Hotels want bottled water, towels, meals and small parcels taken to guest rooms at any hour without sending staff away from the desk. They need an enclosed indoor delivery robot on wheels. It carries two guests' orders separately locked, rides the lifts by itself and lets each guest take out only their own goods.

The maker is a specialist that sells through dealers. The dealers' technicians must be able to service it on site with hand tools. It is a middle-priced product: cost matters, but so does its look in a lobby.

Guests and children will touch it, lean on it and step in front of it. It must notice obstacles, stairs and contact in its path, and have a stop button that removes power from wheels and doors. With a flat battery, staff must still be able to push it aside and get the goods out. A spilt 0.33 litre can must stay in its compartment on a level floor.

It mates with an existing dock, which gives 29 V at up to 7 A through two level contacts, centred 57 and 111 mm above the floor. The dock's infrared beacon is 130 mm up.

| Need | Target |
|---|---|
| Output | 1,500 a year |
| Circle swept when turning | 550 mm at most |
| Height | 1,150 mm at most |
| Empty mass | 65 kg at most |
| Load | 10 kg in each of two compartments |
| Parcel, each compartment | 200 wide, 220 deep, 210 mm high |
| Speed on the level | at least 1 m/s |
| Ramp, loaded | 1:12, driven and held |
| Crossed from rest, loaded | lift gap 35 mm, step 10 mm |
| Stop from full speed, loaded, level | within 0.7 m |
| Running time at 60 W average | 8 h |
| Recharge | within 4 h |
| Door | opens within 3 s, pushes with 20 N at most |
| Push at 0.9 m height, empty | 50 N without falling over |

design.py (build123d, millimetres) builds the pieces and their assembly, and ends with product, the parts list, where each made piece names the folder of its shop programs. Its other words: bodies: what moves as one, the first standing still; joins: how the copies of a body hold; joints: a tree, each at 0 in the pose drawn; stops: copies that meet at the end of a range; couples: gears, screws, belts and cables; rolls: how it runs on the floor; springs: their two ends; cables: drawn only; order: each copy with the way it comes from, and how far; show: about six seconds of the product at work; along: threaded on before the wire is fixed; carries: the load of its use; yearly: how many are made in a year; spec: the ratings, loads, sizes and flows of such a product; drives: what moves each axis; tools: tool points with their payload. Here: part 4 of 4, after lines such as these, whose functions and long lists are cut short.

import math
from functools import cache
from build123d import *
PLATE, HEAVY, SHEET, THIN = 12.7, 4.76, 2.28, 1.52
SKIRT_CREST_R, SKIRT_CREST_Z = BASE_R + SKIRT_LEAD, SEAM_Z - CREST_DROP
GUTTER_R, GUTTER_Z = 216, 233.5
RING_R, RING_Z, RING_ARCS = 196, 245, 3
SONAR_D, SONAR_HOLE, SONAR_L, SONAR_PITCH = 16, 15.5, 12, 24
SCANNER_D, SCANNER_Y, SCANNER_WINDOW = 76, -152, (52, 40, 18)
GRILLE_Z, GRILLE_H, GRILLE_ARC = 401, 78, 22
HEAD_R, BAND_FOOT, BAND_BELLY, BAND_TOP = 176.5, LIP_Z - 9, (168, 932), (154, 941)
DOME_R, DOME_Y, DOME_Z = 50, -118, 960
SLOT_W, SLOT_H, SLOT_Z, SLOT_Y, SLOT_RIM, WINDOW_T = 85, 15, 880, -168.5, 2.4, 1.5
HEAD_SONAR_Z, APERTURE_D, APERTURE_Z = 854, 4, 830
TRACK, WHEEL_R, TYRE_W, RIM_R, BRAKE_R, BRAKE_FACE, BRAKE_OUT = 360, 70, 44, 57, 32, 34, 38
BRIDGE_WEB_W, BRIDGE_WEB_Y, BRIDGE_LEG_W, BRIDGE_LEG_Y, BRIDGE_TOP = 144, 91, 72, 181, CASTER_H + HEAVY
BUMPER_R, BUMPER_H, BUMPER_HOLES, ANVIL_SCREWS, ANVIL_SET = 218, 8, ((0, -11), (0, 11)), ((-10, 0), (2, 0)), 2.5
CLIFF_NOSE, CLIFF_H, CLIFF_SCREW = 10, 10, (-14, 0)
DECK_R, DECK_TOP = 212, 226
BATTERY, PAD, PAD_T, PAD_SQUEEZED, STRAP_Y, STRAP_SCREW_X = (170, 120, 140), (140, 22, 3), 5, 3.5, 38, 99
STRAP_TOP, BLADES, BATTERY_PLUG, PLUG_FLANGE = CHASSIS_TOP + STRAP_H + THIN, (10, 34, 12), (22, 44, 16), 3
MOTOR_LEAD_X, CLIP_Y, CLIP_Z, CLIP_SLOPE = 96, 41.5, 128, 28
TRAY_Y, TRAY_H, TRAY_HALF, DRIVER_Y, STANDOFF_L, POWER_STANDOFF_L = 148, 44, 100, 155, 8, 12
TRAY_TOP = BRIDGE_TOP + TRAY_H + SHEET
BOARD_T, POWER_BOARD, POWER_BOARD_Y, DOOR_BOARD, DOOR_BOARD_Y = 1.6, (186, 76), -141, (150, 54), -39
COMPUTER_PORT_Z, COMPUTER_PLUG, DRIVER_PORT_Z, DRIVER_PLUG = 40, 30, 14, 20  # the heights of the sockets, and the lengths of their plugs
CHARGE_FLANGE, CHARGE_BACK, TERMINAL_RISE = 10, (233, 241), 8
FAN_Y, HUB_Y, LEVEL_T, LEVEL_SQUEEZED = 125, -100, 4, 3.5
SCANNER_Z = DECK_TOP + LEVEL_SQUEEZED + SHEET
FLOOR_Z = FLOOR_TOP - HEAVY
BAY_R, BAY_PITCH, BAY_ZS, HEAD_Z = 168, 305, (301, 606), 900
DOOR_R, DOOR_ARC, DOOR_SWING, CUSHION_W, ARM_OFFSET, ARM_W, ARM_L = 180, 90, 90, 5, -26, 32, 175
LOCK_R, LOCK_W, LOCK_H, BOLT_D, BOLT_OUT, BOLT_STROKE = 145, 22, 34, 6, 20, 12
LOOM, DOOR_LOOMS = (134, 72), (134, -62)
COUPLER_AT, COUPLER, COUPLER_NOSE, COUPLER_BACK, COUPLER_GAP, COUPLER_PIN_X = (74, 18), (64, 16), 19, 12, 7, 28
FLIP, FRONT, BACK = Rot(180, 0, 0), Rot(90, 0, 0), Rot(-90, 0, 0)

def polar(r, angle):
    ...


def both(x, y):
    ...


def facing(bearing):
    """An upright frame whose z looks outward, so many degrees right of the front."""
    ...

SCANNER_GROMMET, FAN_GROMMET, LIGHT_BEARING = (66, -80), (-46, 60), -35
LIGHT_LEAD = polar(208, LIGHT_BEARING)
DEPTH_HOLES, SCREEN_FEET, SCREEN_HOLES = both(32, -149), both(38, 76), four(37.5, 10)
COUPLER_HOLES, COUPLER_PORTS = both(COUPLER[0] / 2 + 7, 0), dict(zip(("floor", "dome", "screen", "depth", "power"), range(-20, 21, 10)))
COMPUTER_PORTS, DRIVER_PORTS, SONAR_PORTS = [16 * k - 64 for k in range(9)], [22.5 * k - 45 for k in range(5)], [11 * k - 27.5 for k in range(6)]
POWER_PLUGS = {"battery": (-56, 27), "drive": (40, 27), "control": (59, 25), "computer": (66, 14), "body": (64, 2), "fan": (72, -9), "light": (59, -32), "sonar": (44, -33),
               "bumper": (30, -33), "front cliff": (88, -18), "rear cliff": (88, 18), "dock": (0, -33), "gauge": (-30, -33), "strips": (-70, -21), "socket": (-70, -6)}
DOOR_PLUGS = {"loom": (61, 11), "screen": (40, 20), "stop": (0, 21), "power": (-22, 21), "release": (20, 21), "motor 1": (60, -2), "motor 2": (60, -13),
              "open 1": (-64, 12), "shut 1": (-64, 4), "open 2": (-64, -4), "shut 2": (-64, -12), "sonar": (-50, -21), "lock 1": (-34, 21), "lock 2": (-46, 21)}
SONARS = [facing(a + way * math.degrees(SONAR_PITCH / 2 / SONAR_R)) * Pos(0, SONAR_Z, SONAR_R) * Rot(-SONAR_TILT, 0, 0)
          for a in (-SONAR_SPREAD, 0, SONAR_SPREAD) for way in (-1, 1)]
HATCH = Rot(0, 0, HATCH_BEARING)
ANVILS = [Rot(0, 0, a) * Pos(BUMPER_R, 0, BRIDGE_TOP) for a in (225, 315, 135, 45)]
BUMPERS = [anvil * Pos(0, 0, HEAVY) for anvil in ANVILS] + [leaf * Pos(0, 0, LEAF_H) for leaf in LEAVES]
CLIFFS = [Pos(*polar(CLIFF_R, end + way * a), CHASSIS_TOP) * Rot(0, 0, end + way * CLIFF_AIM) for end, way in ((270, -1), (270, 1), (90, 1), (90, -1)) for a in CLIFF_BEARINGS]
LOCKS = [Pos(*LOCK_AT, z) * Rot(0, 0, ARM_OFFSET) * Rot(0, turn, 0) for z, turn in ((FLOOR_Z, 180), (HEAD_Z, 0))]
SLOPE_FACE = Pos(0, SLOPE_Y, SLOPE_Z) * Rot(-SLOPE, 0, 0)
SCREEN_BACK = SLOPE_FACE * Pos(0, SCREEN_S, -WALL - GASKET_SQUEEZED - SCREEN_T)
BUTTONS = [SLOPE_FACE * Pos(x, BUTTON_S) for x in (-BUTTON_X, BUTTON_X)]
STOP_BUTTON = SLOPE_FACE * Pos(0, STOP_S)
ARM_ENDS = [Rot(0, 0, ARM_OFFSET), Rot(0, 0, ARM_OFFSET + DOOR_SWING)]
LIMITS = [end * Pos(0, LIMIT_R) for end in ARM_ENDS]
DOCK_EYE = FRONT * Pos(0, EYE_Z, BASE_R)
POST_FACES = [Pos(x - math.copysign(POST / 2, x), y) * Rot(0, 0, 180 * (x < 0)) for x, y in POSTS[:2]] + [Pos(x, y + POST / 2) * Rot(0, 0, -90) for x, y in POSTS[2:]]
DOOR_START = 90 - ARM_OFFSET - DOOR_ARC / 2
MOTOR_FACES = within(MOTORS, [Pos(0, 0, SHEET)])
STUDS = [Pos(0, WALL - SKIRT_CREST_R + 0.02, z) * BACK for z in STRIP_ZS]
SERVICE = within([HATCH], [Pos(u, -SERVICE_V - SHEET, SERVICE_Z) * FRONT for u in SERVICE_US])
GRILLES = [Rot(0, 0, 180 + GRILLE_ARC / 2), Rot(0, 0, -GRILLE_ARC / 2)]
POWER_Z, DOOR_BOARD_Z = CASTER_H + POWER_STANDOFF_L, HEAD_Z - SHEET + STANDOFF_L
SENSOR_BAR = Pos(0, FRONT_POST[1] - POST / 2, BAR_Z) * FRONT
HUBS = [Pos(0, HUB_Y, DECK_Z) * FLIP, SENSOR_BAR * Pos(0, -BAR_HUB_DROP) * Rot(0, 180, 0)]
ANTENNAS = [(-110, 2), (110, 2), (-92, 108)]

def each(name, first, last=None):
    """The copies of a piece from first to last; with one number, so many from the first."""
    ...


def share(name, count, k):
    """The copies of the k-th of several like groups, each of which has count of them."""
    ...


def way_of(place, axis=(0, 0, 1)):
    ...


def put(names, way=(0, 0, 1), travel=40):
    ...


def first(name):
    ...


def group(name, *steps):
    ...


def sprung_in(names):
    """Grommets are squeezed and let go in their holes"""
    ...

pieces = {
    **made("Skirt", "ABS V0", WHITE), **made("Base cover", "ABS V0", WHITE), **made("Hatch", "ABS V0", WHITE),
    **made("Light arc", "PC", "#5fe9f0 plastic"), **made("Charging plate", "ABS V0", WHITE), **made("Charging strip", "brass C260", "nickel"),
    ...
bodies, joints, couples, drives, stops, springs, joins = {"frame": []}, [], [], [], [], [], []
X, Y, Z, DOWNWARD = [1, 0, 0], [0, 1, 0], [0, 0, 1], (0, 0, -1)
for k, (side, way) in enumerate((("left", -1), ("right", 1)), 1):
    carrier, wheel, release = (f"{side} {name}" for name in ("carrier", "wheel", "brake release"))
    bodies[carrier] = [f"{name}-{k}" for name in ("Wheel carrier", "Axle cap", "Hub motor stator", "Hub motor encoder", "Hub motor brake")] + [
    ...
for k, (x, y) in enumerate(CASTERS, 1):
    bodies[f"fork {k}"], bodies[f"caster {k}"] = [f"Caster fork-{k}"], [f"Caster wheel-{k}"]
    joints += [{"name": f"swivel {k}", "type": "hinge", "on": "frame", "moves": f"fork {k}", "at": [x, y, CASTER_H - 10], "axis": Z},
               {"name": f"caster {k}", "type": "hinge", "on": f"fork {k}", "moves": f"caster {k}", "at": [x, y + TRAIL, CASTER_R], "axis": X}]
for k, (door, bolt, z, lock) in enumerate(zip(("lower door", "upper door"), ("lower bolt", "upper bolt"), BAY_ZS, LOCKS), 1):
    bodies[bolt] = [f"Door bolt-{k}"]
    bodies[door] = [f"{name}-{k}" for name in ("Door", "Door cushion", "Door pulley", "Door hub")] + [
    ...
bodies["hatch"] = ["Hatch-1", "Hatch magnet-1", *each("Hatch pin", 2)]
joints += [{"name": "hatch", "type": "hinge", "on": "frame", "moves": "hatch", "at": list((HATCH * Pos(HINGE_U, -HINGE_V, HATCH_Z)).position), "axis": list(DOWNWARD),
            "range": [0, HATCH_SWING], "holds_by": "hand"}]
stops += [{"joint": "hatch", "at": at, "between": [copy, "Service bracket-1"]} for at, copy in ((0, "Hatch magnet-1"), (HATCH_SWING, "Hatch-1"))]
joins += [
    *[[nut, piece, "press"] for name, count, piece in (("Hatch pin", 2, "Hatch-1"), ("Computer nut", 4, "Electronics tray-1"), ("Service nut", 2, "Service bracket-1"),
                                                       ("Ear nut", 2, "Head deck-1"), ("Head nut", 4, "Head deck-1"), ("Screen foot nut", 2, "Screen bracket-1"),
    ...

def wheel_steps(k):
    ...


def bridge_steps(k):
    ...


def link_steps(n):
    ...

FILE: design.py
def bay_steps(k):
    below = [put("Long spacer-1", DOWNWARD), put("@link 2", DOWNWARD)] if k == 2 else [put(spacer, DOWNWARD) for spacer in each("Pivot spacer", 3, 4)]
    return group(f"bay {k}", first(f"Bay deck-{k}"), put([f"Pivot nut-{k}", *share("Switch nut", 2, k)]), put(share("Tension nut", 2, k), DOWNWARD),
                 sprung_in(share("Deck grommet", 3, k)), put(share("Liner foot", 4, k)), put(share("Limit switch", 2, k), DOWNWARD), put(share("Switch screw", 2, k), DOWNWARD),
                 put(share("Door stop", 2, k), DOWNWARD), put(share("Stop screw", 2, k)), put(share("Stop sleeve", 2, k), DOWNWARD),
                 put(f"Pivot spacer-{k}", DOWNWARD), put(f"@link {2 * k - 1}", DOWNWARD), put(f"@door drive {k}"),
                 {"put": [f"Door belt-{k}"], "in_place": "wound"},  # laid round both pulleys while the motor plate is slack
                 put(share("Tension screw", 2, k)),
                 *below, put("Middle pivot-1" if k == 2 else "Lower pivot-1", DOWNWARD, 60))


def post_screws(level):
    return [put(screw, way_of(face, LEFT), 20) for screw, face in zip(share("Post screw", 4, level), POST_FACES)]


FORWARD, LEFT, OUT_OF_HATCH, OFF_SLOPE = (0, -1, 0), (-1, 0, 0), way_of(HATCH, (0, -1, 0)), way_of(SLOPE_FACE)
INTO_HATCH, UNDER_SLOPE, ALONG_ARM = way_of(HATCH, Y), way_of(SLOPE_FACE, DOWNWARD), way_of(ARM_ENDS[0], Y)

order = [
    wheel_steps(1), wheel_steps(2), bridge_steps(1), bridge_steps(2),

    *[group(f"leaf {k}", first(f"Bumper leaf-{k}"), put(f"Bumper switch-{len(ANVILS) + k}"), put(share("Bumper screw", 2, len(ANVILS) + k)), put(share("Bumper nut", 2, k), DOWNWARD)) for k in (1, 2)],
    *[group(f"strap {k}", first(f"Battery strap-{k}"), put(f"Strap stud-{k}", DOWNWARD, 150), put(f"Battery pad-{k}", DOWNWARD, 150)) for k in (1, 2)],
    group("computer tray", first("Electronics tray-1"), put(each("Computer nut", 4), DOWNWARD), put("Computer-1"), put(each("Computer screw", 4), Z, 70)),
    *[group(f"strip {k}", first(f"Charging strip-{k}"), put(f"Strip stud-{k}", Y)) for k in (1, 2)],
    group("charging", first("Charging plate-1"), put("@strip 1", FORWARD), put("@strip 2", FORWARD), put(each("Strip nut", 2), Y),
          put(each("Strip terminal", 2), Y), put(each("Strip nut", 3, 4), Y)),
    group("skirt", first("Skirt-1"), put("@charging", Y), put(each("Skirt ring", 6), DOWNWARD), put(each("Skirt spacer", 6), DOWNWARD)),
    group("service", first("Service bracket-1"), put(each("Service nut", 2), DOWNWARD, 15),
          put(["Breaker-1", "Charging socket-1", "Service port-1"], OUT_OF_HATCH, 70), put(each("Panel nut", 3), INTO_HATCH)),
    group("scanner", first("Laser scanner-1"), put("Scanner mount-1", DOWNWARD), put(each("Scanner screw", 3), DOWNWARD)),
    group("deck", first("Base deck-1"), sprung_in(each("Base grommet", 2)), put("Loom socket-1"), put(each("Connector screw", 2)), put("@service", DOWNWARD), put(each("Service screw", 2)),
          put("Sonar hub-1", DOWNWARD), put(each("Module screw", 2), DOWNWARD), put("Inertial unit-1"), put(each("Module screw", 5, 6)), put("Fan-1"), put(each("Fan screw", 4)),
          put(each("Levelling washer", 3)), put("@scanner"), put(each("Levelling screw", 3), Z, 60), put(each("Neck pillar", 4)), put(each("Pillar screw", 4), DOWNWARD)),
    group("cover", first("Base cover-1"), *[put(sonar, way_of(place)) for sonar, place in zip(each("Base sonar", 6), SONARS)], put("Dock sensor-1", FORWARD),
          put("LED strip-1", Z, 50), *[put(arc, Z, 50) for arc in each("Light arc", RING_ARCS)]),
    group("hatch", first("Hatch-1"), put("Hatch magnet-1", INTO_HATCH)),
    group("frame", first("Floor plate-1"), sprung_in(["Base grommet-3"]), put(["Door lock-1", "Door bolt-1", "Lock button-1"], DOWNWARD), put(each("Lower lock screw", 2)),
          put("Loom plug-1", DOWNWARD), put(each("Connector screw", 3, 4)), put(each("Side post", 2) + each("Front post", 2)), put(each("Foot screw", 4), DOWNWARD)),
    *[group(f"door drive {k}", {"put": [f"Door gearmotor-{k}", f"Door gearmotor shaft-{k}"]}, put(f"Motor plate-{k}", DOWNWARD), put(share("Motor screw", 4, k), DOWNWARD),
            put([f"Motor pulley-{k}", f"Slip hub-{k}"], DOWNWARD), put(f"Pulley screw-{k}", X, 10)) for k in (1, 2)],
    *[link_steps(n) for n in (1, 2, 3, 4)], bay_steps(1), bay_steps(2),
    group("screen", first("Screen bracket-1"), put(each("Screen foot nut", 2), Z, 10), put("Touch screen-1", OFF_SLOPE), put("Screen gasket-1", OFF_SLOPE), put(each("Screen screw", 4), UNDER_SLOPE, 20)),
    group("top", first("Top cover-1"), put(["Stop button-1", "Power button-1", "Release button-1"], OFF_SLOPE, 60),
          put(["Stop button nut-1", *each("Panel nut", 4, 5)], UNDER_SLOPE)),
    group("head", first("Head deck-1"), put("Pivot nut-3"), put("Ear nut-1", X, 10), put("Ear nut-2", LEFT, 10),
          put(each("Board standoff", 4) + each("Head nut", 4), DOWNWARD), sprung_in(share("Deck grommet", 3, 3)), put(["Door lock-2", "Door bolt-2", "Lock button-2"]), put(each("Upper lock screw", 2), DOWNWARD),
          put("Depth camera-1", DOWNWARD), put(each("Camera screw", 2)), put("Dome camera-1"), put(each("Camera screw", 3, 5), DOWNWARD),
          put("Door board-1", Z, 110), put(each("Board screw", 5, 8)), put(each("Antenna", 3)), put("@screen", Z, 100), put(each("Screen foot screw", 2), DOWNWARD)),
    group("ring", first("Head ring-1"), put("Dome-1")),
    group("bar", first("Sensor bar-1"), put("Floor camera-1", FORWARD), put(each("Floor camera screw", 2), Y), put("Sonar hub-2", Y), put(each("Module screw", 3, 4), Y)),
    *[group(f"liner {k}", first(f"Bay liner-{k}"), put(f"Bay sill-{k}", Y, 70), put(share("Liner bung", 4, k))) for k in (1, 2)],
    group("panel", first("Sensor panel-1"), put(each("Panel insert", 4), Y), put("Camera window-1", FORWARD), put(each("Head sonar", 2), FORWARD)),
    *[group(f"door {k}", first(f"Door-{k}"), put(f"Door cushion-{k}", way_of(ARM_ENDS[0] * Rot(0, 0, DOOR_START), FORWARD))) for k in (1, 2)],
    *[group(f"grille {k}", first(f"Side grille-{k}"), put(f"Speaker-{k}", way_of(place, LEFT))) for k, place in enumerate(GRILLES, 1)],
    group("front", first("Front shell-1"), put(each("Shell insert", 8), Y),
          *[put(f"@grille {k}", way_of(place, LEFT)) for k, place in enumerate(GRILLES, 1)]),

    first("Chassis plate-1"), put(each("Cliff sensor", 8)), put(each("Sensor screw", 8)), put("@bridge 1", Z, 110), put("@bridge 2", Z, 110), put(each("Bridge screw", 10), DOWNWARD),
    put("@leaf 1"), put("@leaf 2"), put(each("Leaf clamp", 2), Z, 70), put(each("Leaf washer", 4), DOWNWARD), put(each("Leaf screw", 4), DOWNWARD),
    # The carriers space the rods before these are screwed fast
    put(each("Guide rod", 4)), put(each("Lower buffer", 4), Z, 190), put("@wheel 1", Z, 230), put("@wheel 2", Z, 230), put(each("Chassis screw", 4), DOWNWARD),
    put(each("Upper buffer", 4), Z, 100), put(each("Wheel spring", 4), Z, 110), put(each("Spring guide", 4), Z, 100),
    {"put": ["@strap 1"], "path": [[0, STRAP_Y, 0], [0, 0, 190]]}, put("@strap 2", Z, 190), put(each("Strap screw", 4), Z, 190), put("Cable clip-1", LEFT, 10), put("Cable clip-2", X, 10),
    put("Battery plug-1"), put(each("Plug nut", 2)),
    put("Power board-1", Z, 100), put(each("Board screw", 4)), put("Servo driver-1", Z, 100), put(each("Driver screw", 2)), put("@computer tray", Z, 100), put(each("Tray screw", 4), Z, 60),
    put(each("Deck standoff", 4), Z, 170), put(each("Chassis screw", 5, 8), DOWNWARD),
    # With the wheels hanging, the deck lies 5 above its standoffs on the springs, and its screws draw it down
    put("@deck", Z, 100), put(each("Deck screw", 8)),
    put("@cover", Z, 170), put(each("Cover screw", 4)), put("@hatch", OUT_OF_HATCH),
    *[{"put": [pin], "path": [[0, 0, rise], [12 * v for v in way_of(HATCH, X)], [0, 0, -170]]} for pin, rise in zip(each("Hatch pin", 2), (15, -15))],
    put("@skirt", DOWNWARD, 130), put(each("Skirt washer", 6), DOWNWARD), put(each("Skirt screw", 6), DOWNWARD),
    # The base is wired by now; the frame joins it by the drawer connector alone
    put("@frame"), put(each("Pillar screw", 5, 8)), put("@bay 1", Z, 640), *post_screws(1), put("@bay 2", Z, 350), *post_screws(2), put("@head", Z, 60), *post_screws(3),
    put("Long spacer-2", DOWNWARD), put("@link 4", DOWNWARD), put("Upper pivot-1", DOWNWARD),
    put("@bar", FORWARD), put(each("Bar screw", 2), FORWARD), put("@panel", FORWARD, 60), put(each("Panel screw", 4), Y),
    put("@front", FORWARD, 260), put("@liner 1", Y, 320), put("@liner 2", Y, 320), put(each("Liner screw", 8), Y),
    put("@door 1", ALONG_ARM, 150), put("@door 2", ALONG_ARM, 150), put(each("Door screw", 8), ALONG_ARM),
    put("Rear shell-1", Y, 240), put(["Shell screw-1", "Shell screw-3"], X), put(["Shell screw-2", "Shell screw-4"], LEFT),
    # The body's leads are plugged in while the head lies open, and it opens again from above
    put("@ring", Z, 110), put(each("Head screw", 2), Z, 70), put("@top", Z, 110), put(each("Head screw", 3, 4), Z, 80),
    put("Battery-1", DOWNWARD, 150), put("Battery tray-1", DOWNWARD), put(each("Battery screw", 4), DOWNWARD)]


# ---- Cables

def lead(d, finish, *corners, moves=None):
    """A cable along straight runs between corners, each bent at 4.2 d. moves: a body, and how many of the first points it carries."""
    points = [Vector(corner) for corner in corners]
    ways = [(b - a).normalized() for a, b in zip(points, points[1:])]
    stations = [(points[0], ways[0])]
    for corner, before, after in zip(points[1:], ways, ways[1:]):
        reach = 4.2 * d * math.tan(math.radians(before.get_angle(after)) / 2)
        stations += [(corner - before * reach, before), (corner + after * reach, after)]
    stations.append((points[-1], ways[-1]))
    body, count = moves or ("frame", 0)
    return {"d": d, "finish": finish, "through": [[body if k < count else "frame", [round(v, 2) for v in at], [round(v, 3) for v in way]] for k, (at, way) in enumerate(stations)]}


def out_of(place, reach, x=0, y=0, z=0):
    """The first two corners of a cable that leaves along the z of a place."""
    return [(place * Pos(x, y, z + s)).position for s in (0, reach)]


def into(*socket, **offset):
    return out_of(*socket, **offset)[::-1]


def riser(hole, offset, low, high):
    return [(hole[0] + offset[0], hole[1] + offset[1], z) for z in (low, high)]


POWER, SIGNAL, DATA = "#c0281e rubber", "black rubber", "#2f6fd0 rubber"
ON_POWER = {name: Pos(x, y + POWER_BOARD_Y, POWER_Z + BOARD_T) for name, (x, y) in POWER_PLUGS.items()}
ON_DOOR = {name: Pos(x, y + DOOR_BOARD_Y, DOOR_BOARD_Z + BOARD_T) for name, (x, y) in DOOR_PLUGS.items()}
ON_BATTERY = {name: Pos(-BATTERY_PLUG[0] / 2, y, STRAP_TOP + 10) * Rot(0, -90, 0) for name, y in (("power", 6), ("gauge", -12))}
ON_SOCKET = {name: Pos(*COUPLER_AT, DECK_TOP - COUPLER_BACK) * Pos(x, 0) * FLIP for name, x in COUPLER_PORTS.items()}
ON_PLUG = {name: Pos(*COUPLER_AT, FLOOR_Z - drop) * Pos(x, COUPLER[1] / 2 + 2.5) * BACK for (name, x), drop in zip(COUPLER_PORTS.items(), (16, 22, 22, 16, 24))}
ON_COMPUTER = dict(zip(("service", "inertial", "scanner", "power", "driver", "floor", "dome", "screen", "depth"),
                       [Pos(x, TRAY_Y - 42 - COMPUTER_PLUG, TRAY_TOP + COMPUTER_PORT_Z) * FRONT for x in COMPUTER_PORTS]))
ON_DRIVER = dict(zip(("left", "control", "bus", "power", "right"), [Pos(x, DRIVER_Y - 42 - DRIVER_PLUG, BRIDGE_TOP + DRIVER_PORT_Z) * FRONT for x in DRIVER_PORTS]))
ON_HUB, ON_HEAD_HUB = ([hub * Pos(x, 21, 10) * BACK for x in SONAR_PORTS] for hub in HUBS)
HUB_BUSES = [hub * Pos(0, -21, 10) * FRONT for hub in HUBS]
ON_BUMPER = [{end: place * Pos(0, 0, BUMPER_H / 2) * face for end, face in (("back", Pos(-8, 0) * Rot(0, -90, 0)), (1, Pos(0, 14) * BACK), (-1, Pos(0, -14) * FRONT))} for place in BUMPERS]
ON_CLIFF = [Pos(place.position) * Pos(0, 0, CLIFF_H + 1) for place in CLIFFS]
ON_SCREEN = {way: SCREEN_BACK * Pos(way * 66, 0, 5) * Rot(0, way * 90, 0) for way in (-1, 1)}
LEFT_LOOM, RIGHT_LOOM = both(*DOOR_LOOMS)

# Rail             Source                                         Load, and the cable that reaches it
# 24 V, 30 A       battery, through the breaker                   all rails below, by a twin lead of 4 mm2. The pack has one port, so the breaker isolates it from loads and chargers alike
# 24 V, 24 A peak  relays K1 and K2 in series, one on each of     servo driver (twin lead of 4 mm2); each hub motor with its Hall sensors, encoder and brake by one cable through its axle.
#                  the stop button's contacts                     47 ohm across K2 charges the driver first, and the rail is measured at each start, which shows a welded contact
# 24 V, 0.6 A      resettable fuse F3                             both brakes, by the driver's control lead. They lift while the stop line and the controller both allow it,
#                                                                 or while the release button is held, also with the robot stopped or switched off. Without current, their levers lift them.
#                                                                 An 18 V clamp in series with their diode lets them bite quickly
# 29 V, 7 A in     strips or socket, each with a surge clamp      the pack, through two diode stages in series, fuse F4 and the breaker; its protection board ends the charge.
#                                                                 Either stage alone keeps the inlets dead, and a voltage between them off the charger shows a short. The gauge is on RS-485
# 24 V, 7 A        latch Q1: the power button sets it, and the    the two rails below. The controller lets go after a shut-down, or when the gauge shows a low battery
#                  controller holds it
# 24 V, 4 A        resettable fuse F1                             converters; the driver's logic, by the control lead, whose enable is the second stop line; the computer (29 W), with RS-485;
#                                                                 from it by USB 5 V to scanner, inertial unit and the three cameras, and CAN to the servo driver
# 12 V, 2 A        power board U1                                 light ring and fan, each on low-side switches
# 5 V, 2 A         power board U2                                 controller, dock sensor, sonar hub 1 (four cores) with six sonars, three bumper switches in series at the front and three at the back,
#                                                                 and eight cliff sensors, each on its own input; an open lead reads as a bump or a drop
# 24 V, 3 A        resettable fuse F2, by the body loom, with     door board, four limit switches, stop button, and both door locks on low-side switches
#                  RS-485, both stop lines and both buttons
# 24 V, 2 x 0.43 A stop button's second contact, bridges U5, U6   door motors, each with its Hall encoder in the same cable; 2 N m, or 11 N at the door's edge, at most
# 12 V, 2 A        door board U1                                  screen, which drives the speakers and the antennas, and has Ethernet to the computer
# 5 V, 2 A         door board U2                                  controller, Hall encoders, and sonar hub 2 (four cores) with the two head sonars
# No rail exceeds 30 V, so there is no protective earth. The fan draws air in under the hem and blows it down over the computer, out through the chassis plate
cables = [
    # Battery, breaker, drives and charging
    lead(6, POWER, *out_of(ON_BATTERY["power"], 30), (-41, -84, 189), *into(SERVICE[0] * FLIP, 18, y=-3.5, z=30)),
    lead(6, POWER, *out_of(SERVICE[0] * FLIP, 18, y=3.5, z=30), *into(ON_POWER["battery"], 36)),
    lead(2.5, DATA, *out_of(ON_BATTERY["gauge"], 14), *into(ON_POWER["gauge"], 78)),
    lead(6, POWER, *out_of(ON_POWER["drive"], 88), (DRIVER_PORTS[3], 67, 197), *into(ON_DRIVER["power"], 26)),
    lead(3.5, SIGNAL, *out_of(ON_POWER["control"], 88), (58, -40, 197), (30, -10, 205), (DRIVER_PORTS[1], 40, 205), (DRIVER_PORTS[1], 68, 205), *into(ON_DRIVER["control"], 25)),
    *[lead(6, SIGNAL, (way * 170, 0, WHEEL_R), (way * 91, 0, WHEEL_R), (way * MOTOR_LEAD_X, 0, 150), (way * MOTOR_LEAD_X, 66, 115),
           *into(ON_DRIVER[side], 27), moves=(f"{side} carrier", 2))
      for side, way in (("left", -1), ("right", 1))],
    lead(4.5, POWER, *out_of(SERVICE[1] * FLIP, 23, z=22), *into(ON_POWER["socket"], 22)),
    lead(3, POWER, *out_of(STUDS[1], 13, y=-TERMINAL_RISE, z=13.2), (-50, -188, 150), *into(ON_POWER["strips"], 24, x=2.5)),
    lead(3, SIGNAL, *out_of(STUDS[0], 16, y=-TERMINAL_RISE, z=13.2), (-24, -206, 100), (-64, -196, 146), *into(ON_POWER["strips"], 24, x=-2.5)),
    # Bumper switches: a lead to the right one at each end, and links from there through the middle one to the left
    lead(2.5, SIGNAL, *out_of(ON_POWER["bumper"], 24, x=1.5), (116, -138, 131), *into(ON_BUMPER[1]["back"], 22)),
    lead(2.5, SIGNAL, *out_of(ON_POWER["bumper"], 50, x=-1.5), (120, -150, 166), (160, -100, 168), (160, 100, 168), (134, 134, 168), *into(ON_BUMPER[3]["back"], 17)),
    *[lead(2.5, SIGNAL, *out_of(ON_BUMPER[a][way], reach), *into(ON_BUMPER[b][-way], reach))
      for row, way, reach in (((1, 4, 0), -1, 35), ((3, 5, 2), 1, 46)) for a, b in zip(row, row[1:])],
    # Cliff sensors: a lead to each, which comes down clear of tyres and casters
    *[lead(2.5, SIGNAL, *out_of(ON_POWER[f"{end} cliff"], rise, y=along), *via, *into(socket, drop)) for socket, (end, along, rise, via, drop) in zip(ON_CLIFF, (
        ("front", -1.5, 20, [(66, -188, 128), (-30, -188, 128)], 68),
        ("front", 4.5, 42, [(74, -94, 152)], 92),
        ("front", -4.5, 14, [(84, -194, 118)], 40),
        ("front", 1.5, 30, [], 80),
        ("rear", 4.5, 66, [(156, -80, 176), (156, 110, 176), (100, 202, 150), (-58, 202, 146), (-58, 202, 92)], 14),
        ("rear", 1.5, 48, [(30, -84, 160), (-162, -80, 160), (-164, 60, 162)], 100),
        ("rear", -1.5, 62, [(166, -84, 172), (166, 104, 172), (104, 202, 138), (58, 202, 130), (58, 202, 92)], 14),
        ("rear", -4.5, 54, [(176, -88, 164)], 106)))],
    # Computer and the base's sensors
    lead(4.5, POWER, *out_of(ON_POWER["computer"], 78), (72, -85, 186), (20, -40, 186), (20, 30, 188), *into(ON_COMPUTER["power"], 22)),
    lead(2.5, DATA, *out_of(ON_DRIVER["bus"], 27.5), *into(ON_COMPUTER["driver"], 10.5)),
    lead(3.5, DATA, *out_of(Pos(0, SCANNER_Y, SCANNER_Z + 4) * facing(137), 20, z=SCANNER_D / 2), *riser(SCANNER_GROMMET, (0, 0), 238, 207), (0, -6, 213), (-26, 20, 200), *into(ON_COMPUTER["scanner"], 30)),
    lead(3, DATA, *out_of(Pos(0, 17, DECK_TOP + 7) * BACK, 14), *riser(FAN_GROMMET, (-2, 2), 242, 205), *into(ON_COMPUTER["inertial"], 14)),
    lead(3.5, DATA, *out_of(SERVICE[2] * FLIP, 16, z=22), (-72, -100, 196), *into(ON_COMPUTER["service"], 110)),
    lead(2.5, SIGNAL, (-30, FAN_Y - 15, 236), (-46, FAN_Y - 15, 236), *riser(FAN_GROMMET, (4, 0), 239, 215), (82, -40, 216), (84, -140, 214), *into(ON_POWER["fan"], 70)),
    lead(3, SIGNAL, *riser(LIGHT_LEAD, (0, 0), GUTTER_Z, 198), *into(ON_POWER["light"], 78)),
    lead(2.5, SIGNAL, *out_of(DOCK_EYE * FLIP, 28, z=10.5), *into(ON_POWER["dock"], 24)),
    lead(4, DATA, *out_of(HUB_BUSES[0], 19), (36, HUB_Y + 44, 192), (28, -110, 172), *into(ON_POWER["sonar"], 36)),
    *[lead(2.5, SIGNAL, *out_of(place * FLIP, 13, y=4, z=SONAR_L), (0.55 * place.position.X, -184, 207 + 5 * (k in (1, 4))), *into(port, 20)) for k, (place, port) in enumerate(zip(SONARS, ON_HUB))],
    # The main loom: in the base to the drawer connector, and from there to the head
    lead(6, POWER, *out_of(ON_POWER["body"], 66), (94, -100, 184), (114, -72, 186), *into(ON_SOCKET["power"], 28)),
    *[lead(d, DATA, *out_of(ON_COMPUTER[name], 26 if name == "floor" else 10), *into(ON_SOCKET[name], 27)) for name, d in (("depth", 3.5), ("screen", 4), ("dome", 3.5), ("floor", 3.5))],
    lead(6, POWER, *out_of(ON_PLUG["power"], 16), *riser(LOOM, (0.5, -5.5), 246, 929), (133, 8, 930), *into(ON_DOOR["loom"], 31)),
    lead(3.5, DATA, *out_of(ON_PLUG["depth"], 20), *riser(LOOM, (-5.5, -1), 258, 881), (108, 50, 881), (108, -30, 881), *into(Pos(25, DEPTH_HOLES[0][1] + 10, SLOT_Z) * BACK, 36)),
    lead(4, DATA, *out_of(ON_PLUG["screen"], 44), *riser(LOOM, (-2, 5), 252, 926), (100, 70, 934), *into(ON_SCREEN[1], 26, y=20)),
    lead(3.5, DATA, *out_of(ON_PLUG["dome"], 8), (66, 58, 240), *riser(LOOM, (6.5, -1.5), 236, 917), (152, 30, 916), (150, -72, 912), *into(Pos(34, DOME_Y, HEAD_Z + 9) * Rot(0, 90, 0), 60)),
    lead(3.5, DATA, *out_of(ON_PLUG["floor"], 40), *riser(LOOM, (-0.3, 0.3), 250, 888), (104, 46, 888), (102, -30, 888), (54, -118, 886), (54, -154, 858),
         *into(SENSOR_BAR * Pos(23, 4, SHEET + 6) * Rot(0, 90, 0), 26)),
    # Locks
    lead(2.5, SIGNAL, *out_of(LOCKS[0] * Pos(0, -LOCK_W / 2, 22) * FRONT, 22), (120, 98, 252), *riser(LOOM, (5, 3.5), 252, 913), (122, 96, 913), (102, 88, 911), (102, 24, 916), (40, 4, 942), *into(ON_DOOR["lock 1"], 35)),
    lead(2.5, SIGNAL, *out_of(LOCKS[1] * Pos(LOCK_W / 2, 0, 8) * Rot(0, 90, 0), 14), (94, 30, 912), (40, 16, 942), (-30, 10, 942), *into(ON_DOOR["lock 2"], 35)),
    # Doors
    *[lead(4, SIGNAL, *out_of(motor * Pos(67, 0, 24), 48), (68, -118.5, z + 74), (128, -118.5, z + 74), *riser(RIGHT_LOOM, offset, z + 102, 924), (98, y, 930), *into(ON_DOOR[f"motor {k}"], 23))
      for k, (motor, z, offset, y) in enumerate(zip(MOTOR_FACES, BAY_ZS, ((-3, 2.5), (-1, -4.5)), (-56, -64)), 1)],
    *[lead(3, SIGNAL, *out_of(Pos(0, 0, z - 5) * limit * FRONT, 20, z=12.5), *[(x, y, z - 5) for x, y in via], *riser(LEFT_LOOM, polar(6, turn), z - 19, 927 - 2 * n),
           (-104, -51.5 - 5.5 * n, 927), *into(ON_DOOR[f"{end} {n // 2 + 1}"], 20))
      for n, (z, end, limit, via, turn) in enumerate(zip(sorted(2 * BAY_ZS), 2 * ("open", "shut"), 2 * LIMITS[::-1], 2 * ([(-92, -12)], [(-30, 32), (-88, -56)]), (120, 60, 0, -60)))],
    # Head
    lead(3, POWER, *out_of(ON_DOOR["screen"], 22), (88, 2, 930), *into(ON_SCREEN[1], 22, y=-20)),
    lead(4, SIGNAL, *out_of(STOP_BUTTON * FLIP, 16.5, z=36), (60, 96, 905), (60, 44, 908), (0, 12, 930), *into(ON_DOOR["stop"], 22)),
    *[lead(2.5, SIGNAL, *out_of(place * FLIP, 16, z=26), (way * 58, 86, 915), (way * 58, 30, 918), *into(ON_DOOR[name], 16)) for place, way, name in zip(BUTTONS, (-1, 1), ("power", "release"))],
    *[lead(2.5, SIGNAL, *out_of(Pos(x, 1.5 - HEAD_R + SONAR_L, z) * BACK, 28), *into(port, 20)) for (x, z), port in zip(both(SONAR_PITCH / 2, HEAD_SONAR_Z), ON_HEAD_HUB[4:0:-3])],
    lead(4, DATA, *out_of(HUB_BUSES[1], 19), (-56, -128, 748), (-56, -120, 881), (-130, -96, 881), *riser(LEFT_LOOM, polar(6, 240), 881, 920), (-120, -92, 921), (-80, -88, 924), *into(ON_DOOR["sonar"], 20)),
    # The speakers' leads follow the shell forward, round the end of the open door
    *[lead(2.5, SIGNAL, *[(way * x, y, GRILLE_Z) for x, y in ((184, -47), (165, -91), (136, -129), (109, -155), (100, -132), (130, -108))],
           *riser(hole, offset, GRILLE_Z + 10, 915), (way * 134, -25, 918), (way * 96, 34, 921), *into(ON_SCREEN[way], 24, y=-8))
      for hole, way, offset in zip((LEFT_LOOM, RIGHT_LOOM), (-1, 1), ((0, 0), (4, 3)))],
    *[lead(1.5, SIGNAL, *out_of(Pos(x, y, HEAD_Z + 9), 16), *into(ON_SCREEN[way], 28, y=along)) for (x, y), way, along in zip(ANTENNAS, (-1, 1, -1), (4, 4, 20))]]

product = {
    "name": "Hotel delivery robot", "yearly": 1500,
    "pieces": pieces, "bodies": bodies, "joins": joins, "joints": joints, "stops": stops, "couples": couples, "drives": drives, "springs": springs, "cables": cables, "order": order,
    "rolls": {"along": list(FORWARD), "wheels": [["left wheel", "Tyre-1"], ["right wheel", "Tyre-2"], *[[f"caster {k}", f"Caster wheel-{k}"] for k in (1, 2, 3, 4)]]},
    "tools": [{"on": f"Bay liner-{k}", "at": [0, 25, z + 10], "payload_kg": 10} for k, z in enumerate(BAY_ZS, 1)],
    "carries": [{"on": [liner], "newtons": 100} for liner in each("Bay liner", 2)],
    "spec": {"size": [2 * SKIRT_CREST_R, 2 * SKIRT_CREST_R, DOME_Z + DOME_R], "grams": 55000, "volts": 24, "watts": 60, "run_hours": 6.4},
    "show": [{"move": {"roll": 500}, "seconds": 1.5}, {"move": {"lower bolt": BOLT_STROKE, "upper bolt": BOLT_STROKE}, "seconds": 0.2},
             {"move": {"lower door": DOOR_SWING, "upper door": DOOR_SWING}, "seconds": 2}, {"light": True, "seconds": 0.5},
             {"move": {"lower door": 0, "upper door": 0}, "seconds": 2}, {"move": {"lower bolt": 0, "upper bolt": 0}, "seconds": 0.2}, {"move": {"roll": 0}, "seconds": 1.5}]}
